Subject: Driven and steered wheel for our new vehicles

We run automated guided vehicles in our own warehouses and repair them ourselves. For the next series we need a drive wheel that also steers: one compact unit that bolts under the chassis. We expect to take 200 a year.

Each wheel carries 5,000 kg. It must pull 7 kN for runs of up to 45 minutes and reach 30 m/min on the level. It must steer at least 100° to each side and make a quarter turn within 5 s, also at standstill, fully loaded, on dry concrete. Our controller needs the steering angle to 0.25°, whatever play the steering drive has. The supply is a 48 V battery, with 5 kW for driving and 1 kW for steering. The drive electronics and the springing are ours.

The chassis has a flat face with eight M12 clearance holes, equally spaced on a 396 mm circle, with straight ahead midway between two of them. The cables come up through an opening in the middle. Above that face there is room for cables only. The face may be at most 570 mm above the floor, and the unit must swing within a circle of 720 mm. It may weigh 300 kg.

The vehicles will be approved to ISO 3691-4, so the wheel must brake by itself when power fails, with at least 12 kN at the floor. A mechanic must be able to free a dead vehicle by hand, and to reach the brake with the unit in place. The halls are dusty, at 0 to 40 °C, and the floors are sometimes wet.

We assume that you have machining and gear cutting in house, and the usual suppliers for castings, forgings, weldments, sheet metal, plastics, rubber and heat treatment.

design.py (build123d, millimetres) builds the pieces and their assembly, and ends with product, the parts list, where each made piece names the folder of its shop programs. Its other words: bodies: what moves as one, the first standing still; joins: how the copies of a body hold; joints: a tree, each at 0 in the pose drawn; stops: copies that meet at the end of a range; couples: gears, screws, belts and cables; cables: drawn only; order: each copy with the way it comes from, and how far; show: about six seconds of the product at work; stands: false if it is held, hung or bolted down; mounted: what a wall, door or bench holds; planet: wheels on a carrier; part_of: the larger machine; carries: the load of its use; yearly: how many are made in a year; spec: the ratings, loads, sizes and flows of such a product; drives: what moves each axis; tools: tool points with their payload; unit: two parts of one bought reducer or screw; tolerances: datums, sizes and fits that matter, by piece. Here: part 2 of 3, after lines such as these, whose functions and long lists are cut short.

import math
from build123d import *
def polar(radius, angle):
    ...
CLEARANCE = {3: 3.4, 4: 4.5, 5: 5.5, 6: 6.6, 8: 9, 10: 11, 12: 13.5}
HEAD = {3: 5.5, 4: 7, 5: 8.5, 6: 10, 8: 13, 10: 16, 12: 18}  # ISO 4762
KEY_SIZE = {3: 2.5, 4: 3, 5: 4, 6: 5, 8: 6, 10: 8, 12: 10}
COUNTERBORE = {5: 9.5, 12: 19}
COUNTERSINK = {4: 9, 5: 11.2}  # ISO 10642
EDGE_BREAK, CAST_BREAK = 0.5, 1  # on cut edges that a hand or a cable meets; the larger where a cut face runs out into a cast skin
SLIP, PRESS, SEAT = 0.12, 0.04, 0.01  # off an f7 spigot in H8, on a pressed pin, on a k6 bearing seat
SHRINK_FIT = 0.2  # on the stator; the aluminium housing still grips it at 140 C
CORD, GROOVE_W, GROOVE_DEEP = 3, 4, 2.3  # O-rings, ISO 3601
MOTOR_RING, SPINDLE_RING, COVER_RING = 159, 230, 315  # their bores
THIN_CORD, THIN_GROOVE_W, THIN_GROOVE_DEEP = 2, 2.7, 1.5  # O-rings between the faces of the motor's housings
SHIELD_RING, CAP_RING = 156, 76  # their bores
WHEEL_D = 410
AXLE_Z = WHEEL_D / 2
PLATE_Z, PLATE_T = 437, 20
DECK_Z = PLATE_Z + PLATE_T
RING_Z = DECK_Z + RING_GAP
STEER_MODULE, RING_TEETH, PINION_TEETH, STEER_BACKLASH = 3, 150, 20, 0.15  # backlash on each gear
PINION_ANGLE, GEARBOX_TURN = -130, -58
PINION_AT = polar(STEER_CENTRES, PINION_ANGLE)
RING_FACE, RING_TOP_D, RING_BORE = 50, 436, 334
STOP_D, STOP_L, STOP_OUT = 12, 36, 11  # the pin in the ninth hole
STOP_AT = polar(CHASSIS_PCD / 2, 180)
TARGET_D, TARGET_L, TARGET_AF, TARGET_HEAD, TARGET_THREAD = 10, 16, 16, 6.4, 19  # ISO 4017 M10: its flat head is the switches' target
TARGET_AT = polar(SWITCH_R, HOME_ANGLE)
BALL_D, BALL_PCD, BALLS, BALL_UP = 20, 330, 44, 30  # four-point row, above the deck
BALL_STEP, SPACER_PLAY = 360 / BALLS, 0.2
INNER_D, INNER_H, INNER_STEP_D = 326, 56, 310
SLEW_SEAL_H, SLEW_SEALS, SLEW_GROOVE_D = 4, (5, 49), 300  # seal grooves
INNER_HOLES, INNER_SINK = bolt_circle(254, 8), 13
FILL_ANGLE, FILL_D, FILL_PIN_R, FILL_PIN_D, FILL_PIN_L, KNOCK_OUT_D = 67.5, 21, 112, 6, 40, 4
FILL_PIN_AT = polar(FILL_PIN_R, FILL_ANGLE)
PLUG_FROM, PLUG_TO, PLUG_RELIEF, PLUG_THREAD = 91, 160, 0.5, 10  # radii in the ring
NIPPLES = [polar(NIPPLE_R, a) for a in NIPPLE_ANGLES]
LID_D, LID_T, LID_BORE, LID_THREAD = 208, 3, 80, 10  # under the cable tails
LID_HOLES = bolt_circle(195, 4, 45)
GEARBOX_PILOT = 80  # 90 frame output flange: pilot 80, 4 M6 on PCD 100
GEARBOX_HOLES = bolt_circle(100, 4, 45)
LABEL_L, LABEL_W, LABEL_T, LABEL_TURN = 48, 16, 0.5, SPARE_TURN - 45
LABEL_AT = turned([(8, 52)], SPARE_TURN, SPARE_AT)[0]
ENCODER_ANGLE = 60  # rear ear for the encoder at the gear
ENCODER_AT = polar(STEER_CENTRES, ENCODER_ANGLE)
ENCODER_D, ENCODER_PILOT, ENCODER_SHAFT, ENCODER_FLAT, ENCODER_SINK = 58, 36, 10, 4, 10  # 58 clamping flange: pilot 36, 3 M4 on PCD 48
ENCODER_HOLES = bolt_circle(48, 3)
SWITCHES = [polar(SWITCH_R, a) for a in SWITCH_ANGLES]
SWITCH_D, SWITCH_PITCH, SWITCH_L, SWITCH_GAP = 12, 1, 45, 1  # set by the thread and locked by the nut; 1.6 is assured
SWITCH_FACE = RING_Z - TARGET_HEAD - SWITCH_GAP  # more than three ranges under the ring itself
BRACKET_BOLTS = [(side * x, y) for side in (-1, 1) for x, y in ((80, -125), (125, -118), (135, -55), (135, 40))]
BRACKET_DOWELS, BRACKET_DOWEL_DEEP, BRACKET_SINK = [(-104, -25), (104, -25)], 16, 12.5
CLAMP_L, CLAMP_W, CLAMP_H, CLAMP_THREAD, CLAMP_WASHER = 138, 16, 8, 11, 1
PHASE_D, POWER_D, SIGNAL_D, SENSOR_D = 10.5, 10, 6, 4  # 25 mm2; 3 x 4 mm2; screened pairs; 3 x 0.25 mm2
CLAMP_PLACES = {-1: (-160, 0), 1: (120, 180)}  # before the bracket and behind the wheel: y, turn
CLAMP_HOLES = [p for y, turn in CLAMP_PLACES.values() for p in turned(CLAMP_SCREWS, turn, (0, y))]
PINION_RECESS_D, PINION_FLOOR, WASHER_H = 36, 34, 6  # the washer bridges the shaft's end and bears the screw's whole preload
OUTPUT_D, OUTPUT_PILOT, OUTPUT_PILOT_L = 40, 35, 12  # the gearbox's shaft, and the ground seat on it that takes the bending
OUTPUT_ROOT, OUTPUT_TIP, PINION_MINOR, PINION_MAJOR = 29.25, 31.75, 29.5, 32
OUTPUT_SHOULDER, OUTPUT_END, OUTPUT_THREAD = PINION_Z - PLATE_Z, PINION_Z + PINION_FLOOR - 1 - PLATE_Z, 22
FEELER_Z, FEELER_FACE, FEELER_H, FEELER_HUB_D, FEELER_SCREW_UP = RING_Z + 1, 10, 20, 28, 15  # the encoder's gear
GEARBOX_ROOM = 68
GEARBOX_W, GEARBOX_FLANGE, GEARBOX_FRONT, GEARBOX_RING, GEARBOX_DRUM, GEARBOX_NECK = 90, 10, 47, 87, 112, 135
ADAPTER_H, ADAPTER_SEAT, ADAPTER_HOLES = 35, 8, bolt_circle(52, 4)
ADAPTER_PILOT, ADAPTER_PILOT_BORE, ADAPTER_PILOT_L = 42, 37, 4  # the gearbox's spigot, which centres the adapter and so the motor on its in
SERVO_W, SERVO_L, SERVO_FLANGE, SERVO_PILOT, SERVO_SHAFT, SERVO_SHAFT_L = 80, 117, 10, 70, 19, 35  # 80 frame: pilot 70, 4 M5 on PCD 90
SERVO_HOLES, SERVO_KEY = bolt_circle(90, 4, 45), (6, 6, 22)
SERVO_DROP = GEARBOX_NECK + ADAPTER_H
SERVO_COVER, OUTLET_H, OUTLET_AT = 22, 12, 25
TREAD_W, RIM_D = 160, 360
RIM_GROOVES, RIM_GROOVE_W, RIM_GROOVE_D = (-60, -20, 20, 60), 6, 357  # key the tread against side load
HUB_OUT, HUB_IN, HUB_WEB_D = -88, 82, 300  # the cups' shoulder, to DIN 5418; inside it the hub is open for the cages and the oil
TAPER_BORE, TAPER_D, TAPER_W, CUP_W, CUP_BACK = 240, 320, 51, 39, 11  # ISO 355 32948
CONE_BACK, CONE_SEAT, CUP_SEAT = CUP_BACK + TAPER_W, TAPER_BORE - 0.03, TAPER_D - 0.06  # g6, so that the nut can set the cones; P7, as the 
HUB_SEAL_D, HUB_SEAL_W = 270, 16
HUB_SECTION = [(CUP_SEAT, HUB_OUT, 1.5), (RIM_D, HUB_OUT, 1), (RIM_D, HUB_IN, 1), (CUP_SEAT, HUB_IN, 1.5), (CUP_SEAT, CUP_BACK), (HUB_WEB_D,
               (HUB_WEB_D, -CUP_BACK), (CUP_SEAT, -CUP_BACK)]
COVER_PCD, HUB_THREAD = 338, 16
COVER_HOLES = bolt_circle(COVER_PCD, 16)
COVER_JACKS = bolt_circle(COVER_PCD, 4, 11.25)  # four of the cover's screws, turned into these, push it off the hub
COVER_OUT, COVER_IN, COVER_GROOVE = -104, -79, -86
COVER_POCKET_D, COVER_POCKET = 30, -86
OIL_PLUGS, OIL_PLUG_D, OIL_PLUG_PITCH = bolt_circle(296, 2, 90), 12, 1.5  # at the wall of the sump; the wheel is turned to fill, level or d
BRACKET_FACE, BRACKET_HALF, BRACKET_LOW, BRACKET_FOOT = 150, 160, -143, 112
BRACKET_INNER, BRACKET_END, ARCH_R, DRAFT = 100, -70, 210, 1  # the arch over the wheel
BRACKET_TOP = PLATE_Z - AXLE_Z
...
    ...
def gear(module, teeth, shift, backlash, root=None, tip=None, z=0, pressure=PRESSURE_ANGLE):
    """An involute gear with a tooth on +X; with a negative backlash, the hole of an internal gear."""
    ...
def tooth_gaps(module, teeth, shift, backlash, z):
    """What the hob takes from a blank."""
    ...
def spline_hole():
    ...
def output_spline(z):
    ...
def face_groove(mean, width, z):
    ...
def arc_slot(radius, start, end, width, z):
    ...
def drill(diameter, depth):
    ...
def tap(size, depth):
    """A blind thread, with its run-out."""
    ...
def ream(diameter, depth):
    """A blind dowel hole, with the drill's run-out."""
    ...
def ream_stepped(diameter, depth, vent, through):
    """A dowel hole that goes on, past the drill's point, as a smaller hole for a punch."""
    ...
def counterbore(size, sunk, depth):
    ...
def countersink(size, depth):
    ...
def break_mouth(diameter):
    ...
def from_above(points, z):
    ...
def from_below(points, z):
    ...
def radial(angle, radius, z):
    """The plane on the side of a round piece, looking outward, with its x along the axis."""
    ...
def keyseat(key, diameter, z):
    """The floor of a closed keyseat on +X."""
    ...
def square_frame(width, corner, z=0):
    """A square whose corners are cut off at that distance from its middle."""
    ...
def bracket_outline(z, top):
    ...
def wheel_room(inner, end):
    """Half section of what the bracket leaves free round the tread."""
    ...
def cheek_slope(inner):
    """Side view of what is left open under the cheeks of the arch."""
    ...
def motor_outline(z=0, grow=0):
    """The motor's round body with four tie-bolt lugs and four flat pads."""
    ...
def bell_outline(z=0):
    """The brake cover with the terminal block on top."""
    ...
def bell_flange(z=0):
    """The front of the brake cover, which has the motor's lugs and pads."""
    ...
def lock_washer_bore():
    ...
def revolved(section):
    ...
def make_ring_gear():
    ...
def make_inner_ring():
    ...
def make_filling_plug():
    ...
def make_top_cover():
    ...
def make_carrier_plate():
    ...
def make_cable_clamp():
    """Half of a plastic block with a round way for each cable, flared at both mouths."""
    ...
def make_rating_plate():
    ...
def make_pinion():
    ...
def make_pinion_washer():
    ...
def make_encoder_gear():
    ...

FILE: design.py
# ---------------------------------------------------------------- made pieces: bracket and wheel

def make_bracket():
    length = BRACKET_FACE - BRACKET_END
    top_face = Plane((0, BRACKET_TOP, 0), x_dir=(1, 0, 0), z_dir=(0, 1, 0))
    with BuildPart() as bracket:
        extrude(bracket_outline(BRACKET_FACE, BRACKET_TOP + 20), length, dir=(0, 0, -1), taper=DRAFT)
        split(bisect_by=top_face, keep=Keep.BOTTOM)
        revolve(wheel_room(BRACKET_INNER, BRACKET_END - 1), Axis.Z, mode=Mode.SUBTRACT)
        extrude(cheek_slope(BRACKET_INNER), 2 * BRACKET_HALF, both=True, mode=Mode.SUBTRACT)
        with BuildSketch(Plane.XY.offset(BRACKET_FACE)):
            Polygon(*RELIEF_EDGE, (-BRACKET_HALF - 1, BRACKET_LOW), (-BRACKET_HALF - 1, BRACKET_TOP), align=None)
        extrude(amount=RELIEF_DEEP, dir=(0, 0, -1), mode=Mode.SUBTRACT)
        with Locations(top_face):
            Box(CHANNEL_W, 2 * length, CHANNEL_DEEP, align=DOWN, mode=Mode.SUBTRACT)
        relief, face = bracket.faces().filter_by(Plane.XY).sort_by(Axis.Z)[-2:]
        rear_sill = bracket.edges().filter_by(Axis.X).group_by(Axis.Z)[0].sort_by_distance((0, BRACKET_TOP, BRACKET_END))[0]
        chamfer([*face.edges(), relief.edges().sort_by(Axis.X)[0], rear_sill], CAST_BREAK)
        with Locations(top_face):
            with Locations(*BRACKET_BOLTS):
                tap(12, BRACKET_THREAD)
            with Locations(*BRACKET_DOWELS):
                ream(12, BRACKET_DOWEL_DEEP)
        revolve(half_section([(0, BRACKET_INNER), (SPINDLE_D, BRACKET_INNER), (SPINDLE_D, SPINDLE_FACE), (MOTOR_PILOT, SPINDLE_FACE), (MOTOR_PILOT, BRACKET_FACE - 1.5), (MOTOR_PILOT + 3, BRACKET_FACE), (0, BRACKET_FACE)]),
                Axis.Z, mode=Mode.SUBTRACT)
        extrude(face_groove(SPINDLE_GROOVE_D, GROOVE_W, SPINDLE_FACE), GROOVE_DEEP, mode=Mode.SUBTRACT)
        with from_above(SPINDLE_HOLES, BRACKET_FACE):
            counterbore(12, SPINDLE_SINK, BRACKET_FACE - BRACKET_INNER)
            break_mouth(COUNTERBORE[12])
        with from_above(MOTOR_HOLES, BRACKET_FACE):
            tap(10, MOTOR_THREAD)
        with from_above([BREATHER_AT], BRACKET_FACE):
            tap(8, BREATHER_THREAD)
            drill(BREATHER_WAY, BRACKET_FACE - BRACKET_INNER)
    return bracket.part


def make_spindle():
    with BuildPart() as spindle:
        revolve(half_section(SPINDLE_SECTION), Axis.Z)
        extrude(gear(MODULE, ANNULUS_TEETH, -SHIFT, -BACKLASH, ANNULUS_BORE - 1, ANNULUS_ROOT, ANNULUS_FROM), ANNULUS_TO - ANNULUS_FROM, dir=(0, 0, 1), mode=Mode.SUBTRACT)
        with from_above(SPINDLE_HOLES, SPINDLE_FACE):
            tap(12, SPINDLE_THREAD)
        with Locations(*[Location((*polar(SPINDLE_BORE / 2, a), SPINDLE_END), a) for a in TONGUE_ANGLES]):
            Box(2 * (TAPER_BORE - SPINDLE_BORE), TONGUE_SLOT_W, TONGUE_SLOT_DEEP, align=UP, mode=Mode.SUBTRACT)
    return spindle.part


def make_ring_nut():
    with BuildPart() as nut:
        revolve(half_section(NUT_SECTION), Axis.Z)
        with from_below(NUT_LOCKS, 0):
            drill(5, NUT_H)
            drill(COUNTERBORE[5], LOCK_SINK)
        with from_below(NUT_PEGS, 0):
            drill(NUT_PEG_D, NUT_H)
    return nut.part


def make_lock_washer():
    with BuildPart() as washer:
        with BuildSketch():
            Circle(NUT_D / 2)
            add(lock_washer_bore(), mode=Mode.SUBTRACT)
            with Locations(*LOCK_HOLES):
                Circle(CLEARANCE[5] / 2, mode=Mode.SUBTRACT)
        extrude(amount=LOCK_T)
    return washer.part


def rim_groove(z):
    return half_section([(RIM_GROOVE_D, z - RIM_GROOVE_W / 2), (RIM_D + 2, z - RIM_GROOVE_W / 2), (RIM_D + 2, z + RIM_GROOVE_W / 2), (RIM_GROOVE_D, z + RIM_GROOVE_W / 2)])


def make_hub():
    with BuildPart() as hub:
        revolve(half_section(HUB_SECTION), Axis.Z)
        for z in RIM_GROOVES:
            revolve(rim_groove(z), Axis.Z, mode=Mode.SUBTRACT)
        with from_below(COVER_HOLES, HUB_OUT):
            tap(8, HUB_THREAD)
    return hub.part


def make_tread():
    with BuildPart() as tread:
        with BuildSketch(Plane.XZ) as section:
            Polygon((RIM_D / 2, -TREAD_W / 2), (WHEEL_D / 2, -TREAD_W / 2 + 3), (WHEEL_D / 2, TREAD_W / 2 - 3), (RIM_D / 2, TREAD_W / 2), align=None)
            fillet(section.vertices().group_by(Axis.X)[-1], 5)
        revolve(axis=Axis.Z)
        for z in RIM_GROOVES:
            revolve(rim_groove(z), Axis.Z)
    return tread.part


def make_output_cover():
    groove_d = TAPER_D - 2 * GROOVE_DEEP
    with BuildPart() as cover:
        revolve(half_section([(0, COVER_OUT), (RIM_D, COVER_OUT, 1), (RIM_D, HUB_OUT), (CUP_SEAT - SLIP, HUB_OUT), (CUP_SEAT - SLIP, COVER_GROOVE), (groove_d, COVER_GROOVE), (groove_d, COVER_GROOVE + GROOVE_W),
                              (CUP_SEAT - SLIP, COVER_GROOVE + GROOVE_W), (CUP_SEAT - SLIP, COVER_IN, 1), (CARRIER2_D, COVER_IN), (CARRIER2_D, CARRIER2_BACK), (COVER_POCKET_D, CARRIER2_BACK),
                              (COVER_POCKET_D, COVER_POCKET), (0, COVER_POCKET)]), Axis.Z)
        with from_below(COVER_HOLES, COVER_OUT):
            drill(CLEARANCE[8], HUB_OUT - COVER_OUT)
        with from_below(COVER_JACKS, COVER_OUT):
            drill(8, HUB_OUT - COVER_OUT)
        with from_below(OIL_PLUGS, COVER_OUT):
            drill(OIL_PLUG_D, COVER_IN - COVER_OUT)
        with from_above(CARRIER2_SCREWS, CARRIER2_BACK):
            tap(10, CARRIER2_THREAD)
        with from_above(CARRIER2_DOWELS, CARRIER2_BACK):
            ream(10, DOWEL_DEEP + 1)
    return cover.part


def make_first_sun():
    with BuildPart() as sun:
        revolve(half_section(SUN1_SECTION), Axis.Z)
        with Locations(radial(0, SUN1_SHANK, CROSS_PIN_AT)):
            drill(CROSS_PIN_D, 2 * SUN1_SHANK)
        extrude(tooth_gaps(MODULE, SUN1_TEETH, SHIFT, BACKLASH, SUN1_FROM), SUN1_TO - SUN1_FROM, dir=(0, 0, 1), mode=Mode.SUBTRACT)
    return sun.part


def make_second_sun():
    """Its teeth run on, cropped, as the spline that carries the first carrier."""
    with BuildPart() as sun:
        revolve(half_section(SUN2_SECTION), Axis.Z)
        extrude(tooth_gaps(MODULE, SUN2_TEETH, SHIFT, BACKLASH, SUN2_FROM), SPLINE_TO - SUN2_FROM, dir=(0, 0, 1), mode=Mode.SUBTRACT)
        with from_above([(0, 0)], SUN2_END):
            tap(5, SUN2_THREAD)
    return sun.part


def make_first_planet():
    with BuildPart() as planet:
        revolve(half_section(PLANET1_SECTION), Axis.Z)
        extrude(tooth_gaps(MODULE, PLANET1_TEETH, -SHIFT, BACKLASH, 0), PLANET1_W, dir=(0, 0, 1), mode=Mode.SUBTRACT)
    return planet.part


def make_second_planet():
    with BuildPart() as planet:
        revolve(half_section(PLANET2_SECTION), Axis.Z)
        extrude(tooth_gaps(MODULE, PLANET2_TEETH, -SHIFT, BACKLASH, 0), PLANET2_W, dir=(0, 0, 1), mode=Mode.SUBTRACT)
    return planet.part


def make_first_pin():
    return revolved(PIN1_SECTION)


def make_second_pin():
    return revolved(PIN2_SECTION)


def make_first_carrier():
    with BuildPart() as carrier:
        revolve(half_section(CARRIER1_SECTION), Axis.Z)
        extrude(spline_hole(), CARRIER1_T, dir=(0, 0, 1), mode=Mode.SUBTRACT)
        with from_above(PLANETS1, CARRIER1_T):
            drill(PIN1_SHANK, CARRIER1_T)
        with from_above(CARRIER1_WINDOWS, CARRIER1_T):
            drill(WINDOW_D, CARRIER1_T)
    return carrier.part


def make_carrier_washer():
    """It lies in the first carrier's recess, shut in by the planets; its screw passes between them."""
    with BuildPart() as washer:
        revolve(half_section(KEEPER_SECTION), Axis.Z)
        with from_above([(0, 0)], KEEPER_T):
            countersink(5, KEEPER_T)
    return washer.part


def make_second_carrier():
    with BuildPart() as carrier:
        revolve(half_section(CARRIER2_SECTION), Axis.Z)
        with from_above(PLANETS2, CARRIER2_H):
            drill(PLANET2_ROOM, SPAN2)
            drill(PIN2_SHANK, CARRIER2_H)
        with from_above(CARRIER2_SCREWS, CARRIER2_H):
            drill(CLEARANCE[10], CARRIER2_H)
        with from_below(CARRIER2_DOWELS, 0):  # stepped, so that no dowel can work out into the gears
            ream_stepped(10 + DOWEL_PLAY, DOWEL_DEEP + 1, DOWEL_VENT, CARRIER2_H)
    return carrier.part


def make_carrier_cheek():
    with BuildPart() as cheek:
        Cylinder(CARRIER2_D / 2, CHEEK_T, align=UP)
        for points, size in (([(0, 0)], CHEEK_BORE), (PLANETS2, PIN2_SPIGOT), (CARRIER2_SCREWS, CLEARANCE[10]), (CHEEK_JACKS, 8)):
            with from_above(points, CHEEK_T):
                drill(size, CHEEK_T)
    return cheek.part


# ---------------------------------------------------------------- made pieces: traction motor

def flange_outline(z):
    with BuildSketch(Plane.XY.offset(z)) as sketch:
        Rectangle(FLANGE_W, FLANGE_W)
        Circle(FLANGE_CORNER_D / 2, mode=Mode.INTERSECT)
    return sketch.sketch


def make_motor_housing():
    lean = (HOUSING_BACK - FLANGE_BACK) * math.tan(math.radians(DRAFT))
    with BuildPart() as housing:
        extrude(flange_outline(NOSE), FLANGE_BACK - NOSE)
        loft([motor_outline(FLANGE_BACK, lean), motor_outline(HOUSING_BACK)], ruled=True)
        revolve(half_section(HOUSING_SECTION), Axis.Z, mode=Mode.INTERSECT)
        with from_above(MOTOR_HOLES, FLANGE_BACK):
            drill(CLEARANCE[10], FLANGE_BACK - BRACKET_FACE)
            drill(SPOT_D, FLANGE_BACK - SPOT_FACE)
        with from_above(TIE_HOLES, HOUSING_BACK):
            tap(8, TIE_THREAD)
        with from_above(SHIELD_HOLES, HOUSING_BACK):
            tap(5, SHIELD_THREAD)
        extrude(face_groove(SHIELD_RING + THIN_CORD, THIN_GROOVE_W, HOUSING_BACK), -THIN_GROOVE_DEEP, mode=Mode.SUBTRACT)
    return housing.part


def make_rear_shield():
    with BuildPart() as shield:
        extrude(motor_outline(SHIELD_BOSS), BRAKE_AT - SHIELD_BOSS)
        revolve(half_section(SHIELD_SECTION), Axis.Z, mode=Mode.INTERSECT)
        with from_above(TIE_HOLES, SHIELD_BACK):
            drill(CLEARANCE[8], SHIELD_BACK - HOUSING_BACK)
        with from_above(BRAKE_HOLES, BRAKE_AT):
            drill(6, BRAKE_AT - REAR_BEARING_AT)
        with from_above(SHIELD_HOLES, SHIELD_BACK):
            countersink(5, SHIELD_BACK - HOUSING_BACK)
        with from_above([PROBE_AT], BRAKE_AT):
            drill(LEAD_HOLE_D, BRAKE_AT - REAR_BEARING_AT)
        extrude(arc_slot(LEAD_R, min(LEAD_ANGLES), max(LEAD_ANGLES), LEAD_SLOT_W, BRAKE_AT), REAR_BEARING_AT - BRAKE_AT, mode=Mode.SUBTRACT)
        extrude(face_groove(SHIELD_RING + THIN_CORD, THIN_GROOVE_W, SHIELD_BACK), -THIN_GROOVE_DEEP, mode=Mode.SUBTRACT)
    return shield.part

def make_brake_cover():
    with BuildPart() as bell:
        extrude(bell_flange(SHIELD_BACK), LUG_BACK - SHIELD_BACK)
        extrude(bell_outline(LUG_BACK), BELL_BACK - LUG_BACK)
        revolve(half_section(BELL_SECTION), Axis.Z, mode=Mode.INTERSECT)
        with Locations((BLOCK_FROM, PAD_R, SHIELD_BACK)):
            Box(BLOCK_TO - BLOCK_FROM, BLOCK_TOP - PAD_R, BLOCK_FRONT - SHIELD_BACK, align=Align.MIN, mode=Mode.SUBTRACT)
        with from_above(TIE_HOLES, LUG_BACK):
            drill(CLEARANCE[8], LUG_BACK - SHIELD_BACK)
        with from_above(FLUTES, BELL_BACK):
            drill(FLUTE_D, BELL_BACK - LUG_BACK)
        for points, size in (([BRAKE_LEAD_AT, PROBE_WAY[0]], LEAD_HOLE_D), (RELEASE_HOLES, CLEARANCE[5]), (CAP_HOLES, 4), (ROTOR_ENCODER_HOLES, 3)):
            with from_above(points, BELL_BACK):
                drill(size, BELL_BACK - BELL_FLOOR)
        with BuildSketch(Plane.XY.offset(BELL_FLOOR)):
            SlotArc(Edge.make_line(*PROBE_WAY), PROBE_WAY_W)
        extrude(amount=PROBE_WAY_DEEP, dir=(0, 0, 1), mode=Mode.SUBTRACT)
        extrude(face_groove(CAP_RING + THIN_CORD, THIN_GROOVE_W, BELL_BACK), -THIN_GROOVE_DEEP, mode=Mode.SUBTRACT)
        for y, start, end in LEAD_ROOMS:
            with from_above([(GLAND_X, y)], end):
                drill(LEAD_ROOM_D, end - start)
        with Locations(Plane((GLAND_X, BLOCK_TOP, GLAND_AT), x_dir=(1, 0, 0), z_dir=(0, 1, 0))):
            drill(GLAND_BORE, GLAND_DEEP)
            with Locations(*GLAND_HOLES):
                tap(3, GLAND_THREAD)
    return bell.part


def make_encoder_cap():
    with BuildPart() as cap:
        revolve(half_section(CAP_SECTION), Axis.Z)
        with Locations((0, CAP_FLAT, BELL_BACK + CAP_FLANGE)):
            Box(CAP_D, CAP_D, CAP_D, align=(Align.CENTER, Align.MIN, Align.MIN), mode=Mode.SUBTRACT)
        with Locations(radial(90, CAP_FLAT, SOCKET_AT)):
            drill(SOCKET_BORE, CAP_FLAT / 4)
            with Locations(*SOCKET_HOLES):
                tap(3, SOCKET_THREAD)
        with from_above(CAP_HOLES, BELL_BACK + CAP_FLANGE):
            drill(CLEARANCE[4], CAP_FLANGE)
    return cap.part


def make_motor_shaft():
    with BuildPart() as shaft:
        revolve(half_section(SHAFT_SECTION), Axis.Z)
        extrude(keyseat(ROTOR_KEY, ROTOR_BORE, ROTOR_KEY_AT), ROTOR_KEY[1], mode=Mode.SUBTRACT)
        extrude(keyseat(BRAKE_KEY, BRAKE_BORE, BRAKE_KEY_AT), BRAKE_KEY[1], mode=Mode.SUBTRACT)
        with Locations(radial(0, SUN1_SHANK, CROSS_PIN_AT)):
            drill(CROSS_PIN_D, 2 * SUN1_SHANK)
        with Locations((TAIL_FLAT, 0, SHAFT_TAIL)):
            Box(TAIL_D, TAIL_D, TAIL_FLAT_L, align=(Align.MIN, Align.CENTER, Align.MAX), mode=Mode.SUBTRACT)
    return shaft.part


# ---------------------------------------------------------------- bought: fasteners, bearings, seals

def hexagon(across_flats, z):
    with BuildSketch(Plane.XY.offset(z)) as sketch:
        RegularPolygon(across_flats / 2, 6, major_radius=False)
    return sketch.sketch


def make_cap_screw(size, length):
    with BuildPart() as screw:
        revolve(half_section([(0, -length), (size, -length, 0.4), (size, 0), (HEAD[size], 0), (HEAD[size], size, size / 10), (0, size)]), Axis.Z)
        extrude(hexagon(KEY_SIZE[size], size), -0.55 * size, mode=Mode.SUBTRACT)
    return screw.part


def make_button_screw(size, length, head, high):
    with BuildPart() as screw:
        revolve(half_section([(0, -length), (size, -length, 0.4), (size, 0), (head, 0), (head, 0.4), (0.8 * head, 0.6 * high), (0.45 * head, high), (0, high)]), Axis.Z)
        extrude(hexagon(size - 2, high), -0.6 * high, mode=Mode.SUBTRACT)
    return screw.part


def make_countersunk_screw(size, length):
    with BuildPart() as screw:
        revolve(half_section([(0, -length), (size, -length, 0.4), (size, (size - COUNTERSINK[size]) / 2), (COUNTERSINK[size], 0), (0, 0)]), Axis.Z)
        extrude(hexagon(KEY_SIZE[size - 1], 0), -0.4 * size, mode=Mode.SUBTRACT)
    return screw.part


def make_set_screw(size, length):
    with BuildPart() as screw:
        revolve(half_section([(0, -length), (size, -length, size / 10), (size, 0), (0, 0)]), Axis.Z)
        extrude(hexagon(size / 2, 0), -0.5 * size, mode=Mode.SUBTRACT)
    return screw.part


def make_target_screw():
    with BuildPart() as screw:
        extrude(hexagon(TARGET_AF, 0), TARGET_HEAD)
        revolve(half_section([(0, 0), (TARGET_AF + 3, 0), (TARGET_AF + 3, TARGET_HEAD - 1.2), (TARGET_AF, TARGET_HEAD), (0, TARGET_HEAD)]), Axis.Z, mode=Mode.INTERSECT)
        revolve(half_section([(0, -TARGET_L), (TARGET_D, -TARGET_L, 0.6), (TARGET_D, 0), (0, 0)]), Axis.Z)
    return screw.part


def make_plug(size, length, head, high):
    """A screw plug with a flat sealing head."""
    with BuildPart() as plug:
        revolve(half_section([(0, -length), (size, -length, 0.6), (size, 0), (head, 0), (head, high, 0.5), (0, high)]), Axis.Z)
        extrude(hexagon(6, high), -high - 2, mode=Mode.SUBTRACT)
    return plug.part


def make_thin_nut():
    with BuildPart() as nut:
        extrude(hexagon(18, 0), 6)
        Hole(SWITCH_D / 2)
    return nut.part


def make_dowel(diameter, length):
    return revolved([(0, 0), (diameter, 0, diameter / 10), (diameter, length, diameter / 10), (0, length)])


def make_spring_pin(diameter, length):
    """As it sits, closed up from 5.5."""
    with BuildPart() as pin:
        revolve(half_section([(diameter - 2, 0), (diameter, 0, 0.4), (diameter, length, 0.4), (diameter - 2, length)]), Axis.Z)
        Box(diameter, 0.4, length, align=(Align.MIN, Align.CENTER, Align.MIN), mode=Mode.SUBTRACT)
    return pin.part


def make_key(key):
    with BuildPart() as piece:
        with BuildSketch():
            SlotOverall(key[2], key[0])
        extrude(amount=key[1])
    return piece.part


def make_sleeve(bore, outside, width, edge=0.1):
    return revolved([(bore, 0, edge), (outside, 0, edge), (outside, width, edge), (bore, width, edge)])


def make_circlip(groove, outside, thickness):
    with BuildPart() as clip:
        with BuildSketch():
            Circle(outside / 2)
            Circle(groove / 2, mode=Mode.SUBTRACT)
            Rectangle(outside, 2, align=(Align.MIN, Align.CENTER), mode=Mode.SUBTRACT)
        extrude(amount=thickness)
    return clip.part


def make_bore_circlip(bore):
    return make_circlip(bore - 7, bore + CLIP_DEEP, CLIP_T)


def make_disc_spring():
    """As it sits, pressed from 1.5 to 1."""
    return revolved([(51.5, 0), (51.5, 0.6), (35.5, SPRING_H), (35.5, SPRING_H - 0.6)])


def make_bearing_rings(bore, outside, width):
    parting = bore + 0.32 * (outside - bore)
    return make_sleeve(bore, parting, width, 0.5), make_sleeve(parting + 0.2, outside, width, 0.5)


def make_o_ring(bore, cord):
    with BuildPart() as ring:
        Torus((bore + cord) / 2, cord / 2)
    return ring.part


def make_lip_seal(bore, outside, width):
    """Its open side, toward the oil, lies on z = 0."""
    wall = (outside - bore) / 4
    return revolved([(bore, 1), (bore + wall, 0.5), (bore + wall, width * 0.7), (outside - wall, width * 0.7), (outside - wall, 0), (outside, 0, 0.8), (outside, width), (bore + 1, width), (bore + 1, 3), (bore, 2)])


def make_slew_seal():
    """A lip strip, cut to length; drawn free, with its foot 10% thicker than the groove and its lip 0.6 into the ring."""
    foot, lip = 0.05 * SLEW_SEAL_H, RING_BORE + 1.2
    return revolved([(SLEW_GROOVE_D, -foot), (INNER_STEP_D, -foot), (INNER_STEP_D + 1, 0), (INNER_D, 0), (lip, 1.2), (lip, 2.8), (INNER_D, SLEW_SEAL_H), (INNER_STEP_D + 1, SLEW_SEAL_H),
                     (INNER_STEP_D, SLEW_SEAL_H + foot), (SLEW_GROOVE_D, SLEW_SEAL_H + foot)])


def make_taper_cup():
    return revolved([(292, 0), (TAPER_D, 0, 2.5), (TAPER_D, CUP_W, 1), (310, CUP_W)])


def make_taper_cone():
    """Inner ring with its rollers and cage."""
    return revolved([(TAPER_BORE, 0, 2.5), (260, 0), (260, 4), (291.9 + 18 * 4 / CUP_W, 4), (309.9, CUP_W), (286, 43), (282, TAPER_W), (TAPER_BORE, TAPER_W, 2.5)])


def make_ball():
    with BuildPart() as ball:
        Sphere(BALL_D / 2)
    return ball.part


def make_ball_spacer():
    half = BALL_PCD / 2 * math.sin(math.radians(BALL_STEP / 2))
    with BuildPart() as spacer:
        Cylinder(8.5, 7)
        with Locations((0, 0, -half), (0, 0, half)):
            Sphere(BALL_D / 2 + SPACER_PLAY, mode=Mode.SUBTRACT)
    return spacer.part


def make_grease_nipple():
    with BuildPart() as nipple:
        Cylinder(3, 5, align=DOWN)
        extrude(hexagon(8, 0), 3)
        with Locations((0, 0, 3)):
            Cone(0.5, 3, 2, align=DOWN, mode=Mode.SUBTRACT)
    return nipple.part


def make_breather():
    with BuildPart() as breather:
        Cylinder(4, 7, align=DOWN)
        extrude(hexagon(12, 0), 4)
        Cylinder(5, 9, align=UP)
        with Locations((0, 0, 4)):
            drill(3, 11)
    return breather.part


def make_grommet():
    return revolved([(64, -4, 2), (92, -4, 2), (92, 0), (LID_BORE, 0), (LID_BORE, LID_T), (92, LID_T), (92, LID_T + 4, 2), (64, LID_T + 4, 2)])


# ---------------------------------------------------------------- bought: steering drive and sensors

def make_gearbox_head():
    with BuildPart() as head:
        with BuildSketch():
            Rectangle(GEARBOX_W, GEARBOX_W)
            Circle(58, mode=Mode.INTERSECT)
        extrude(amount=-GEARBOX_FRONT)
        revolve(half_section([(0, 0), (GEARBOX_PILOT - 0.03, 0), (GEARBOX_PILOT - 0.03, 8, 1), (0, 8)]), Axis.Z)
        with from_above(GEARBOX_HOLES, 0):
            drill(CLEARANCE[6], GEARBOX_FLANGE)
        with BuildSketch(Plane.XY.offset(-GEARBOX_FLANGE)):
            with PolarLocations(50, 4, 45):
                Circle(7)
                with Locations((-1, 0)):
                    Rectangle(20, 40, align=(Align.MIN, Align.CENTER))
        extrude(amount=-GEARBOX_FRONT, mode=Mode.SUBTRACT)
        revolve(half_section([(0, -GEARBOX_FRONT), (GEARBOX_ROOM, -GEARBOX_FRONT), (GEARBOX_ROOM, -2), (OUTPUT_D + 0.1, -2), (OUTPUT_D + 0.1, 8), (0, 8)]), Axis.Z, mode=Mode.SUBTRACT)
    return head.part


def make_gearbox_body():
    with BuildPart() as body:
        extrude(square_frame(GEARBOX_W, 44.5, -GEARBOX_FRONT), GEARBOX_FRONT - GEARBOX_RING)
        revolve(half_section([(0, -GEARBOX_NECK), (72, -GEARBOX_NECK), (72, -GEARBOX_DRUM), (80, -GEARBOX_DRUM, 0.8), (86, -GEARBOX_RING - 1), (84, -GEARBOX_RING - 1),
                              (84, -GEARBOX_RING), (0, -GEARBOX_RING)]), Axis.Z)
        revolve(half_section([(0, -GEARBOX_NECK), (30.1, -GEARBOX_NECK), (30.1, -GEARBOX_DRUM + 4), (72, -GEARBOX_DRUM + 4), (72, -GEARBOX_FRONT), (0, -GEARBOX_FRONT)]), Axis.Z, mode=Mode.SUBTRACT)
        revolve(half_section([(ADAPTER_PILOT_BORE, -GEARBOX_NECK), (ADAPTER_PILOT - 0.03, -GEARBOX_NECK), (ADAPTER_PILOT - 0.03, -GEARBOX_NECK - ADAPTER_PILOT_L, 0.5),
                              (ADAPTER_PILOT_BORE, -GEARBOX_NECK - ADAPTER_PILOT_L)]), Axis.Z)
        with from_below(ADAPTER_HOLES, -GEARBOX_NECK):
            drill(5, 14)
    return body.part


def make_gearbox_output():
    spline_from = OUTPUT_SHOULDER + OUTPUT_PILOT_L - 0.5
    with BuildPart() as shaft:
        revolve(half_section([(0, -80), (71, -80), (71, -GEARBOX_FRONT - 1), (GEARBOX_ROOM - 0.1, -GEARBOX_FRONT - 1), (GEARBOX_ROOM - 0.1, -2.1), (OUTPUT_D, -2.1), (OUTPUT_D, OUTPUT_SHOULDER),
                              (OUTPUT_PILOT - 0.02, OUTPUT_SHOULDER), (OUTPUT_PILOT - 0.02, spline_from, 0.8), (0, spline_from)]), Axis.Z)
        extrude(output_spline(spline_from), OUTPUT_END - spline_from, dir=(0, 0, 1))
        revolve(half_section([(OUTPUT_TIP - 2, OUTPUT_END), (OUTPUT_TIP + 1, OUTPUT_END), (OUTPUT_TIP + 1, OUTPUT_END - 1.5)]), Axis.Z, mode=Mode.SUBTRACT)
        with from_above([(0, 0)], OUTPUT_END):
            drill(8, OUTPUT_THREAD)
    return shaft.part


def make_gearbox_input():
    mouth = -SERVO_DROP + 6
    with BuildPart() as hub:
        revolve(half_section([(SERVO_SHAFT, mouth, 0.5), (36, mouth), (36, -GEARBOX_NECK - 1), (30, -GEARBOX_NECK - 1), (30, -GEARBOX_DRUM + 4.1), (66, -GEARBOX_DRUM + 4.1), (66, -80.1), (0, -80.1),
                              (0, -GEARBOX_NECK + 2), (SERVO_SHAFT, -GEARBOX_NECK + 2)]), Axis.Z)
        with Locations((0, 0, mouth)):
            Box(SERVO_SHAFT / 2 + 2.8, SERVO_KEY[0], SERVO_SHAFT_L - 6, align=(Align.MIN, Align.CENTER, Align.MIN), mode=Mode.SUBTRACT)
    return hub.part


def make_motor_adapter():
    with BuildPart() as adapter:
        extrude(square_frame(SERVO_W, 51), -ADAPTER_H)
        revolve(half_section([(ADAPTER_PILOT, 0, 0.5), (ADAPTER_PILOT, -ADAPTER_SEAT), (62, -ADAPTER_SEAT), (62, 4 - ADAPTER_H), (SERVO_PILOT, 4 - ADAPTER_H), (SERVO_PILOT, -ADAPTER_H),
                              (108, -ADAPTER_H), (108, -14), (76, 0)]), Axis.Z, mode=Mode.INTERSECT)
        with from_above(ADAPTER_HOLES, 0):
            drill(CLEARANCE[5], ADAPTER_SEAT)
        with from_below(SERVO_HOLES, -ADAPTER_H):
            drill(5, 14)
        with Locations(radial(0, SERVO_W / 2, -14)):  # key hole for the input clamp
            drill(9, 10)
        with Locations(radial(-90, SERVO_W / 2, 4 - ADAPTER_H)), Locations((0, -18)):  # weep hole
            drill(4, 20)
    return adapter.part


def make_steering_motor():
    with BuildPart() as case:
        extrude(square_frame(SERVO_W, 51), -SERVO_L)
        Cylinder((SERVO_PILOT - 0.03) / 2, 3, align=UP)
        with from_above(SERVO_HOLES, 0):
            drill(CLEARANCE[5] + 0.5, SERVO_FLANGE)
        with BuildSketch(Plane.XY.offset(-SERVO_FLANGE)):  # corner ways for the screws
            with PolarLocations(45, 4, 45):
                Circle(6)
                with Locations((1, 0)):
                    Rectangle(12, 40, align=(Align.MIN, Align.CENTER))
        extrude(amount=-SERVO_L, mode=Mode.SUBTRACT)
        with BuildSketch(Plane.XY.offset(-SERVO_FLANGE)):  # flutes along the stator
            with PolarLocations(SERVO_W / 2 + 6, 4):
                with Locations((0, -12), (0, 12)):
                    Circle(8)
        extrude(amount=SERVO_FLANGE + SERVO_COVER - SERVO_L, mode=Mode.SUBTRACT)
        with BuildSketch(Plane.XY.offset(SERVO_COVER - SERVO_L)):  # seam of the encoder cover
            Rectangle(2 * SERVO_W, 2 * SERVO_W)
            Rectangle(SERVO_W - 1.2, SERVO_W - 1.2, mode=Mode.SUBTRACT)
        extrude(amount=-0.8, mode=Mode.SUBTRACT)
        with BuildSketch(radial(0, SERVO_W / 2 - 3, OUTLET_AT - SERVO_L)):  # cable outlet
            RectangleRounded(34, 30, 6)
        extrude(amount=OUTLET_H + 3)
        with BuildSketch(radial(0, SERVO_W / 2 + OUTLET_H, OUTLET_AT - SERVO_L)):  # its four screws, sunk
            with GridLocations(23, 19, 2, 2):
                Circle(3.2)
                Circle(2.7, mode=Mode.SUBTRACT)
                RegularPolygon(1.25, 6, major_radius=False)
        extrude(amount=-2, mode=Mode.SUBTRACT)
        revolve(half_section([(0, -90), (40.5, -90), (40.5, -20), (20.1, -20), (20.1, 3), (0, 3)]), Axis.Z, mode=Mode.SUBTRACT)
    return case.part


def make_steering_rotor():
    with BuildPart() as rotor:
        revolve(half_section([(0, -89.9), (40, -89.9), (40, -20.1), (20, -20.1), (20, 3), (SERVO_SHAFT - 0.01, 3), (SERVO_SHAFT - 0.01, SERVO_SHAFT_L, 0.5), (0, SERVO_SHAFT_L)]), Axis.Z)
        extrude(keyseat(SERVO_KEY, SERVO_SHAFT, SERVO_SHAFT_L - 3 - SERVO_KEY[2] / 2), SERVO_KEY[1], mode=Mode.SUBTRACT)
    return rotor.part


def make_angle_encoder():
    with BuildPart() as case:
        revolve(half_section([(0, -46), (ENCODER_D, -46, 2), (ENCODER_D, 0), (ENCODER_PILOT - 0.03, 0), (ENCODER_PILOT - 0.03, 10, 0.5), (12.1, 10), (12.1, -10), (30.2, -10), (30.2, -14), (0, -14)]), Axis.Z)
        with from_above(ENCODER_HOLES, 0):
            drill(4, 8)
        with Locations(radial(90, ENCODER_D / 2 - 2, -32)):
            Cylinder(7, 16, align=UP)
    return case.part


def make_angle_encoder_shaft():
    shoulder = FEELER_Z - PLATE_Z - ENCODER_SINK
    with BuildPart() as shaft:
        revolve(half_section([(0, -13.9), (30, -13.9), (30, -10.1), (12, -10.1), (12, shoulder), (ENCODER_SHAFT - 0.02, shoulder), (ENCODER_SHAFT - 0.02, shoulder + FEELER_H, 0.5), (0, shoulder + FEELER_H)]), Axis.Z)
        with Locations((ENCODER_FLAT, 0, shoulder + 5)):
            Box(ENCODER_SHAFT, ENCODER_SHAFT, FEELER_H, align=(Align.MIN, Align.CENTER, Align.MIN), mode=Mode.SUBTRACT)
    return shaft.part


def make_switch():
    return revolved([(0, -SWITCH_L - 6), (10, -SWITCH_L - 6, 1), (10, -SWITCH_L), (SWITCH_D, -SWITCH_L), (SWITCH_D, 0, 0.5), (0, 0)])


# ---------------------------------------------------------------- bought: traction motor

SLOTS, POLES = 12, 10


def stator_slots(z):
    with BuildSketch(Plane.XY.offset(z)) as sketch:
        with PolarLocations(0, SLOTS, 180 / SLOTS):
            Polygon((53, -7), (67, -10.5), (67, 10.5), (53, 7), align=None)
    return sketch.sketch


def make_stator():
    with BuildPart() as stator:
        revolve(half_section([(STATOR_BORE, 0), (STATOR_D + SHRINK_FIT, 0, 0.6), (STATOR_D + SHRINK_FIT, STACK_L), (STATOR_BORE, STACK_L)]), Axis.Z)
        extrude(stator_slots(0), STACK_L, mode=Mode.SUBTRACT)
    return stator.part


def make_winding():
    with BuildPart() as winding:
        extrude(stator_slots(0), STACK_L)
        for z in (-END_TURNS, STACK_L):
            revolve(half_section([(104, z, 3), (143, z, 3), (143, z + END_TURNS, 3), (104, z + END_TURNS, 3)]), Axis.Z)
    return winding.part


def make_rotor():
    with BuildPart() as rotor:
        revolve(half_section([(ROTOR_BORE, 0, 1), (ROTOR_D, 0), (ROTOR_D, STACK_L), (ROTOR_BORE, STACK_L, 1)]), Axis.Z)
        with BuildSketch():
            with PolarLocations(ROTOR_D / 2, POLES):  # gaps between the magnets
                Rectangle(8, 4)
            with PolarLocations(33, POLES // 2, 36):
                Circle(6)
            Rectangle(ROTOR_BORE / 2 + 3.3, ROTOR_KEY[0], align=(Align.MIN, Align.CENTER))
        extrude(amount=STACK_L, mode=Mode.SUBTRACT)
    return rotor.part


def make_brake():
    """Friction plate, spacers, armature and magnet body, with the armature drawn back."""
    front, back = ARMATURE
    with BuildPart() as brake:
        revolve(half_section([(50, BRAKE_AT), (BRAKE_D, BRAKE_AT), (BRAKE_D, BRAKE_PLATE), (50, BRAKE_PLATE)]), Axis.Z)
        with from_above(BRAKE_HOLES, BRAKE_AT):
            Cylinder(5.5, back - BRAKE_AT, align=UP)
        revolve(half_section([(50, front), (BRAKE_D, front), (BRAKE_D, back), (BRAKE_D - 2, back), (BRAKE_D - 2, back + 0.4), (BRAKE_D, back + 0.4), (BRAKE_D, BRAKE_BACK, 1), (50, BRAKE_BACK)]), Axis.Z)
        with from_above(BRAKE_HOLES, BRAKE_BACK):
            drill(CLEARANCE[6], BRAKE_BACK - BRAKE_AT)
            drill(11, BRAKE_BACK - BRAKE_SEAT)
        with from_above(RELEASE_HOLES, BRAKE_BACK):
            drill(CLEARANCE[5], BRAKE_BACK - back)
            drill(5, BRAKE_BACK - front)
    return brake.part


def make_brake_disc():
    front, back = BRAKE_PLATE + DISC_AIR, ARMATURE[0] - DISC_AIR
    with BuildPart() as disc:
        revolve(half_section([(0, front), (DISC_D, front), (DISC_D, back), (46, back), (46, back + 10, 0.5), (0, back + 10)]), Axis.Z)
        extrude(hexagon(BRAKE_HEX + 0.1, BRAKE_HUB[0]), BRAKE_HUB[1] - BRAKE_HUB[0], mode=Mode.SUBTRACT)
    return disc.part


def make_brake_hub():
    front, back = BRAKE_HUB
    with BuildPart() as hub:
        extrude(hexagon(BRAKE_HEX, front), back - front)
        revolve(half_section([(BRAKE_BORE, front, 0.5), (BRAKE_HEX + 4, front, 1), (BRAKE_HEX + 4, back, 1), (BRAKE_BORE, back)]), Axis.Z, mode=Mode.INTERSECT)
        with Locations((0, 0, front)):
            Box(BRAKE_BORE / 2 + 2.8, BRAKE_KEY[0], back - front, align=(Align.MIN, Align.CENTER, Align.MIN), mode=Mode.SUBTRACT)
    return hub.part


def make_rotor_encoder():
    with BuildPart() as case:
        with BuildSketch():
            SlotOverall(66, 8)
        extrude(amount=2)
        Cylinder(24, 22, align=UP)
        revolve(half_section([(0, 0), (18.2, 0), (18.2, 8), (42.2, 8), (42.2, 10.2), (18.2, 10.2), (18.2, 22), (0, 22)]), Axis.Z, mode=Mode.SUBTRACT)
        with from_above(ROTOR_ENCODER_HOLES, 2):
            drill(CLEARANCE[3], 2)
    return case.part


def make_rotor_encoder_hub():
    with BuildPart() as hub:
        revolve(half_section([(TAIL_D, 0.5, 0.3), (18, 0.5), (18, 8.1), (42, 8.1), (42, 10.1), (18, 10.1), (18, 27), (TAIL_D, 27)]), Axis.Z)
        with Locations(radial(0, 9, COLLAR_SCREW)):
            drill(3, 6)
    return hub.part


def gland_flange(bore):
    with BuildSketch() as sketch:
        RectangleRounded(GLAND_W, GLAND_W, 2)
        Circle(bore / 2, mode=Mode.SUBTRACT)
        with Locations(*GLAND_HOLES):
            Circle(CLEARANCE[3] / 2, mode=Mode.SUBTRACT)
    return sketch.sketch


def make_gland():
    """Hollow, with a rubber insert of three ways under its nut."""
    with BuildPart() as gland:
        extrude(gland_flange(27), GLAND_PLATE)
        extrude(hexagon(30, 7), 6)
        revolve(half_section([(0, 0), (28, 0), (28, 15), (32, 15, 1), (32, 24), (28, GLAND_H), (0, GLAND_H)]), Axis.Z)
        revolve(half_section([(0, 0), (27, 0), (25, 1.5), (25, 15), (0, 15)]), Axis.Z, mode=Mode.SUBTRACT)
        with from_above(PHASE_WAYS, GLAND_H):
            drill(PHASE_D, GLAND_H)
    return gland.part


def make_gland_gasket():
    """Drawn free; it is squeezed by a fifth."""
    with BuildPart() as gasket:
        extrude(gland_flange(GLAND_BORE), GASKET_T / 2, both=True)
    return gasket.part


def make_signal_socket():
    with BuildPart() as socket:
        with BuildSketch():
            RectangleRounded(SOCKET_W, SOCKET_W, 3)
        extrude(amount=SOCKET_FLANGE)
        revolve(half_section([(0, -4), (SOCKET_BORE - 0.2, -4, 0.5), (SOCKET_BORE - 0.2, 0), (22, 0), (22, SOCKET_NUT - 1, 1), (20, SOCKET_NUT - 1), (20, SOCKET_TOP, 0.5), (0, SOCKET_TOP)]), Axis.Z)
        extrude(face_groove(SOCKET_RING + SOCKET_CORD, SOCKET_GROOVE[0], 0), SOCKET_GROOVE[1], mode=Mode.SUBTRACT)
        with from_above(SOCKET_HOLES, SOCKET_FLANGE):
            drill(CLEARANCE[3], SOCKET_FLANGE)
        with from_below([(0, 0)], -4):
            drill(12, 10)
    return socket.part


def make_signal_plug():
    nut = SOCKET_NUT
    with BuildPart() as plug:
        revolve(half_section([(20, nut), (27, nut, 1), (27, nut + 10), (26, nut + 10), (26, nut + 12), (27, nut + 12), (27, nut + 22, 1.5), (22, nut + 22), (22, ELBOW_AT), (0, ELBOW_AT), (0, SOCKET_TOP),
                              (20, SOCKET_TOP)]), Axis.Z)
        with Locations((0, 0, ELBOW_AT)):
            Sphere(11.2)
        for start, radius, length in ((0, 10.5, 20), (22, 10, 14), (18, 8, 22)):
            with Locations(radial(0, start, ELBOW_AT)):
                Cylinder(radius, length, align=UP)
    return plug.part


def make_tail_plug(length, width, high):
    """A keyed plug with its latch; the cable enters at x = 0."""
    with BuildPart() as plug:
        Box(length, width, high, align=(Align.MIN, Align.CENTER, Align.CENTER))
        with Locations((length / 4, 0, high / 2)):
            Box(length / 2, width / 4, 2, align=(Align.MIN, Align.CENTER, Align.MIN))
        with Locations((length, 0, 0)):
            Box(length / 3, width - 2, high - 2, align=(Align.MAX, Align.CENTER, Align.CENTER), mode=Mode.SUBTRACT)
    return plug.part


def make_lug():
    """DIN 46235 lug for M8; the cable enters at x = 0."""
    with BuildPart() as lug:
        with Locations(radial(0, 0, 0)):
            Cylinder(5.5, 18, align=UP)
        with BuildSketch(Plane.XY.offset(-3)):
            with Locations((27, 0)):
                SlotOverall(26, 15)
            with Locations((32, 0)):
                Circle(4.2, mode=Mode.SUBTRACT)
        extrude(amount=3)
    return lug.part


# ---------------------------------------------------------------- places

def meshed(phase, teeth, mate, toward):
    """The turn of a gear that meshes, in that direction, with one whose tooth stands at phase."""
    return (toward + 180 - 180 / mate + (toward - phase) * teeth / mate) % (360 / mate)


AXLE = Location((0, 0, AXLE_Z), (90, 0, 0))
GEARBOX = Location((*PINION_AT, PLATE_Z), GEARBOX_TURN)
SERVO = GEARBOX * Pos(Z=-SERVO_DROP)
PINION = Location((*PINION_AT, PLATE_Z), meshed(0, RING_TEETH, PINION_TEETH, PINION_ANGLE))
ENCODER = Location((*ENCODER_AT, PLATE_Z + ENCODER_SINK), ENCODER_ANGLE)
FEELER = Location((*ENCODER_AT, FEELER_Z), meshed(0, RING_TEETH, PINION_TEETH, ENCODER_ANGLE))
GLAND = AXLE * Plane((GLAND_X, BLOCK_TOP + GASKET_GAP, GLAND_AT), x_dir=(1, 0, 0), z_dir=(0, 1, 0)).location
SOCKET = AXLE * Plane((0, CAP_FLAT, SOCKET_AT), x_dir=(1, 0, 0), z_dir=(0, 1, 0)).location
SUN1_TURN, SUN2_TURN = PLANET_ANGLES[0] + 180 / SUN1_TEETH, PLANET_ANGLES[0]
ROTOR = AXLE * Rot(Z=SUN1_TURN)
BALL_ANGLES = [FILL_ANGLE + k * BALL_STEP for k in range(BALLS)]
SPACER_ANGLES = [a + BALL_STEP / 2 for a in BALL_ANGLES]
BALL_Z = DECK_Z + BALL_UP
FLIP = Rot(180, 0, 0)


def at(point, z, turn=0):
    return Location((*point, z), turn)


def on_axle(z, point=(0, 0), turn=0):
    return AXLE * at(point, z, turn)


def key_place(key, diameter, z):
    return radial(0, diameter / 2 - KEY_SUNK[key[0]], z).location


def spot(place, *point):
    return [round(v, 2) for v in (place * Pos(*point)).position]


# The tails: where each ends in its lug or plug on top, and the way that it points
TAILS = {"Phase lug-1": ((-62, -58, 523), -35), "Phase lug-2": ((92, 25, 525), 70), "Phase lug-3": ((-28, -96, 523), 15), "Steering power plug-1": ((62, -84, 527), 20),
         "Signal tail plug-1": ((62, -55, 543), 35), "Signal tail plug-2": ((22, -114, 545), 15), "Signal tail plug-3": ((62, 40, 551), 100),
         "Switch plug-1": ((30, -128, 523), 20), "Switch plug-2": ((75, -15, 535), 75), "Switch plug-3": ((15, 88, 530), 170)}


def tail(copy):
    return Location(*TAILS[copy])


if __name__ == "__main__":
    m12x60, m12x50, m12x30, m10x90, m10x30 = make_cap_screw(12, 60), make_cap_screw(12, 50), make_cap_screw(12, 30), make_cap_screw(10, 90), make_cap_screw(10, 30)
    m8x45, m8x30, m8x20, m6x40, m6x25 = make_cap_screw(8, 45), make_cap_screw(8, 30), make_cap_screw(8, 20), make_cap_screw(6, 40), make_cap_screw(6, 25)
    m5x25, m5x20, m5x10, m4x12, m3x8 = make_cap_screw(5, 25), make_cap_screw(5, 20), make_cap_screw(5, 10), make_cap_screw(4, 12), make_cap_screw(3, 8)
    m5x20_sunk, m4x16_sunk, button = make_countersunk_screw(5, 20), make_countersunk_screw(4, 16), make_button_screw(5, 10, 9.5, 2.75)
    washer, shield_ring = make_sleeve(5.3, 10, CLAMP_WASHER), make_o_ring(SHIELD_RING, THIN_CORD)
    ball, spacer, slew_seal, nipple, switch, switch_nut, clamp = make_ball(), make_ball_spacer(), make_slew_seal(), make_grease_nipple(), make_switch(), make_thin_nut(), make_cable_clamp()
    cup, cone, oil_plug, dowel12, dowel10 = make_taper_cup(), make_taper_cone(), make_plug(OIL_PLUG_D, 12, 17, 3), make_dowel(12, 30), make_dowel(10, 24)
    planet1, pin1, needles1, thrust1 = make_first_planet(), make_first_pin(), make_sleeve(PIN1_D, PLANET1_BORE - 0.04, NEEDLE_W), make_sleeve(PIN1_D, THRUST1_D, THRUST_T)
    planet2, pin2, needles2, thrust2 = make_second_planet(), make_second_pin(), make_sleeve(PIN2_D, PLANET2_BORE - 0.04, NEEDLE_W), make_sleeve(PIN2_D, THRUST2_D, THRUST_T)
    pilot_rings, front_rings, rear_rings = make_bearing_rings(*PILOT_BEARING), make_bearing_rings(*FRONT_BEARING), make_bearing_rings(*REAR_BEARING)
    lug, signal_plug, switch_plug = make_lug(), make_tail_plug(24, 20, 11), make_tail_plug(20, 11, 9)
    lift = THRUST_T + END_PLAY
    seal_sunk = THIN_GROOVE_DEEP - THIN_CORD / 2

    assembly = Compound(children=[
        Pos(Z=RING_Z) * make_ring_gear(),  # Ring gear-1
        at(STOP_AT, RING_Z - STOP_OUT) * make_dowel(STOP_D, STOP_L),  # Stop pin-1
        at(TARGET_AT, RING_Z) * FLIP * make_target_screw(),  # Target screw-1
        Pos(Z=DECK_Z) * make_inner_ring(),  # Inner ring-1
        *[at(polar(BALL_PCD / 2, a), BALL_Z) * ball for a in BALL_ANGLES],  # Ball
        *[at(polar(BALL_PCD / 2 * math.cos(math.radians(BALL_STEP / 2)), a), BALL_Z, a) * Rot(90, 0, 0) * spacer for a in SPACER_ANGLES],  # Ball spacer
        radial(FILL_ANGLE, PLUG_FROM, BALL_Z).location * make_filling_plug(),  # Filling plug-1
        at(FILL_PIN_AT, DECK_Z + INNER_H - FILL_PIN_L) * make_dowel(FILL_PIN_D, FILL_PIN_L),  # Plug pin-1
        *[Pos(Z=DECK_Z + z) * slew_seal for z in SLEW_SEALS],  # Slewing seal
        *[at(p, DECK_Z + INNER_H) * nipple for p in NIPPLES],  # Grease nipple
        *[at(p, DECK_Z + INNER_H - INNER_SINK) * m12x60 for p in INNER_HOLES],  # Inner ring screw
        Pos(Z=DECK_Z + INNER_H - LID_T) * make_top_cover(),  # Top cover-1
        Pos(Z=DECK_Z + INNER_H - LID_T) * make_grommet(),  # Grommet-1
        *[at(p, DECK_Z + INNER_H) * button for p in LID_HOLES],  # Top cover screw

        Pos(Z=PLATE_Z) * make_carrier_plate(),  # Carrier plate-1
        at(LABEL_AT, DECK_Z, LABEL_TURN) * make_rating_plate(),  # Rating plate-1
        *[at(p, DECK_Z - BRACKET_SINK) * m12x30 for p in BRACKET_BOLTS],  # Bracket screw
        *[at(p, PLATE_Z - 15) * dowel12 for p in BRACKET_DOWELS],  # Bracket dowel
        *[at(p, SWITCH_FACE) * switch for p in SWITCHES],  # Proximity switch
        *[at(p, PLATE_Z) * FLIP * switch_nut for p in SWITCHES],  # Switch nut
        *[at((0, y), PLATE_Z - CLAMP_H, turn) * half * clamp for half in (FLIP, Pos()) for y, turn in CLAMP_PLACES.values()],  # Cable clamp
        *[at(p, PLATE_Z - 2 * CLAMP_H) * FLIP * washer for p in CLAMP_HOLES],  # Cable clamp washer
        *[at(p, PLATE_Z - 2 * CLAMP_H - CLAMP_WASHER) * FLIP * m5x25 for p in CLAMP_HOLES],  # Cable clamp screw
        GEARBOX * make_gearbox_head(),  # Gearbox head-1
        GEARBOX * make_gearbox_body(),  # Gearbox body-1
        PINION * make_gearbox_output(),  # Gearbox output-1
        GEARBOX * make_gearbox_input(),  # Gearbox input-1
        *[GEARBOX * at(p, -GEARBOX_FLANGE) * FLIP * m6x25 for p in GEARBOX_HOLES],  # Gearbox screw
        GEARBOX * Pos(Z=-GEARBOX_NECK) * make_motor_adapter(),  # Motor adapter-1
        *[GEARBOX * at(p, -GEARBOX_NECK - ADAPTER_SEAT) * FLIP * m5x20 for p in ADAPTER_HOLES],  # Adapter screw
        SERVO * make_steering_motor(),  # Steering motor-1
        SERVO * make_steering_rotor(),  # Steering rotor-1
        SERVO * key_place(SERVO_KEY, SERVO_SHAFT, SERVO_SHAFT_L - 3 - SERVO_KEY[2] / 2) * make_key(SERVO_KEY),  # Steering motor key-1
        *[SERVO * at(p, -SERVO_FLANGE) * FLIP * m5x20 for p in SERVO_HOLES],  # Steering motor screw
        PINION * Pos(Z=OUTPUT_SHOULDER) * make_pinion(),  # Pinion-1
        PINION * Pos(Z=OUTPUT_SHOULDER + PINION_FLOOR) * make_pinion_washer(),  # Pinion washer-1
        PINION * Pos(Z=OUTPUT_SHOULDER + PINION_FLOOR + WASHER_H) * m8x20,  # Pinion screw-1
        ENCODER * make_angle_encoder(),  # Angle encoder-1
        FEELER * Pos(Z=PLATE_Z + ENCODER_SINK - FEELER_Z) * make_angle_encoder_shaft(),  # Angle encoder shaft-1
        *[ENCODER * at(p, PLATE_T - ENCODER_SINK) * m4x16_sunk for p in ENCODER_HOLES],  # Angle encoder screw
        FEELER * make_encoder_gear(),  # Encoder gear-1
        FEELER * radial(0, ENCODER_FLAT + 10, FEELER_SCREW_UP).location * make_set_screw(4, 10),  # Encoder gear screw-1
        AXLE * make_bracket(),  # Bracket-1
        on_axle(BRACKET_FACE, BREATHER_AT) * make_breather(),  # Breather-1
        AXLE * make_spindle(),  # Spindle-1
        on_axle(SPINDLE_FACE + GROOVE_DEEP - CORD / 2) * make_o_ring(SPINDLE_RING, CORD),  # Spindle O ring-1
        *[on_axle(BRACKET_FACE - SPINDLE_SINK, p) * m12x50 for p in SPINDLE_HOLES],  # Spindle screw
        *[AXLE * side * Pos(Z=CUP_BACK) * cone for side in (Pos(), FLIP)],  # Taper cone
        *[AXLE * side * Pos(Z=CUP_BACK) * cup for side in (Pos(), FLIP)],  # Taper cup
        on_axle(NUT_AT + NUT_H) * make_lock_washer(),  # Lock washer-1
        on_axle(NUT_AT) * make_ring_nut(),  # Ring nut-1
        *[on_axle(NUT_AT + LOCK_SINK, p) * FLIP * m5x10 for p in NUT_LOCKS],  # Ring nut screw
        AXLE * make_hub(),  # Hub-1
        AXLE * make_tread(),  # Tread-1
        on_axle(HUB_IN - HUB_SEAL_W) * make_lip_seal(HUB_SEAL_D, TAPER_D, HUB_SEAL_W),  # Hub seal-1
        AXLE * make_output_cover(),  # Output cover-1
        on_axle(COVER_GROOVE + GROOVE_W / 2) * make_o_ring(COVER_RING, CORD),  # Cover O ring-1
        *[on_axle(COVER_OUT, p) * FLIP * m8x30 for p in COVER_HOLES],  # Cover screw
        *[on_axle(COVER_OUT, p) * FLIP * oil_plug for p in OIL_PLUGS],  # Oil plug
        on_axle(CARRIER2_BACK) * make_second_carrier(),  # Second carrier-1
        on_axle(CHEEK_AT) * make_carrier_cheek(),  # Carrier cheek-1
        *[on_axle(CHEEK_AT + CHEEK_T, p) * m10x90 for p in CARRIER2_SCREWS],  # Carrier screw
        *[on_axle(CARRIER2_BACK - DOWEL_DEEP, p) * dowel10 for p in CARRIER2_DOWELS],  # Carrier dowel
        *[on_axle(CARRIER2_FACE, p) * pin2 for p in PLANETS2],  # Second pin
        *[on_axle(CARRIER2_FACE + lift, p, a) * planet2 for p, a in zip(PLANETS2, PLANET_ANGLES)],  # Second planet
        *[on_axle(CARRIER2_FACE + lift + z, p) * needles2 for z in (0, NEEDLE_W) for p in PLANETS2],  # Second needle cage
        *[on_axle(CARRIER2_FACE + z, p) * thrust2 for z in (0, lift + PLANET2_W + END_PLAY) for p in PLANETS2],  # Second thrust washer
        on_axle(CARRIER2_BACK) * pilot_rings[0],  # Pilot bearing inner-1
        on_axle(CARRIER2_BACK) * pilot_rings[1],  # Pilot bearing outer-1
        on_axle(CARRIER2_BACK - 1) * make_circlip(16.2, 21, 1),  # Pilot circlip-1
        on_axle(0, turn=SUN2_TURN) * make_second_sun(),  # Second sun-1
        on_axle(SPLINE_FROM) * make_first_carrier(),  # First carrier-1
        on_axle(SPLINE_TO) * make_carrier_washer(),  # Carrier washer-1
        on_axle(SPLINE_TO + KEEPER_T) * make_countersunk_screw(5, 16),  # Carrier washer screw-1
        *[on_axle(CARRIER1_FACE, p) * pin1 for p in PLANETS1],  # First pin
        *[on_axle(CARRIER1_FACE + lift, p, a) * planet1 for p, a in zip(PLANETS1, PLANET_ANGLES)],  # First planet
        *[on_axle(CARRIER1_FACE + lift, p) * needles1 for p in PLANETS1],  # First needle cage
        *[on_axle(CARRIER1_FACE + z, p) * thrust1 for z in (0, lift + PLANET1_W + END_PLAY) for p in PLANETS1],  # First thrust washer
        ROTOR * make_first_sun(),  # First sun-1
        ROTOR * radial(0, -12, CROSS_PIN_AT).location * make_spring_pin(CROSS_PIN_D, 24),  # Sun pin-1
        ROTOR * make_motor_shaft(),  # Motor shaft-1
        ROTOR * key_place(ROTOR_KEY, ROTOR_BORE, ROTOR_KEY_AT) * make_key(ROTOR_KEY),  # Rotor key-1
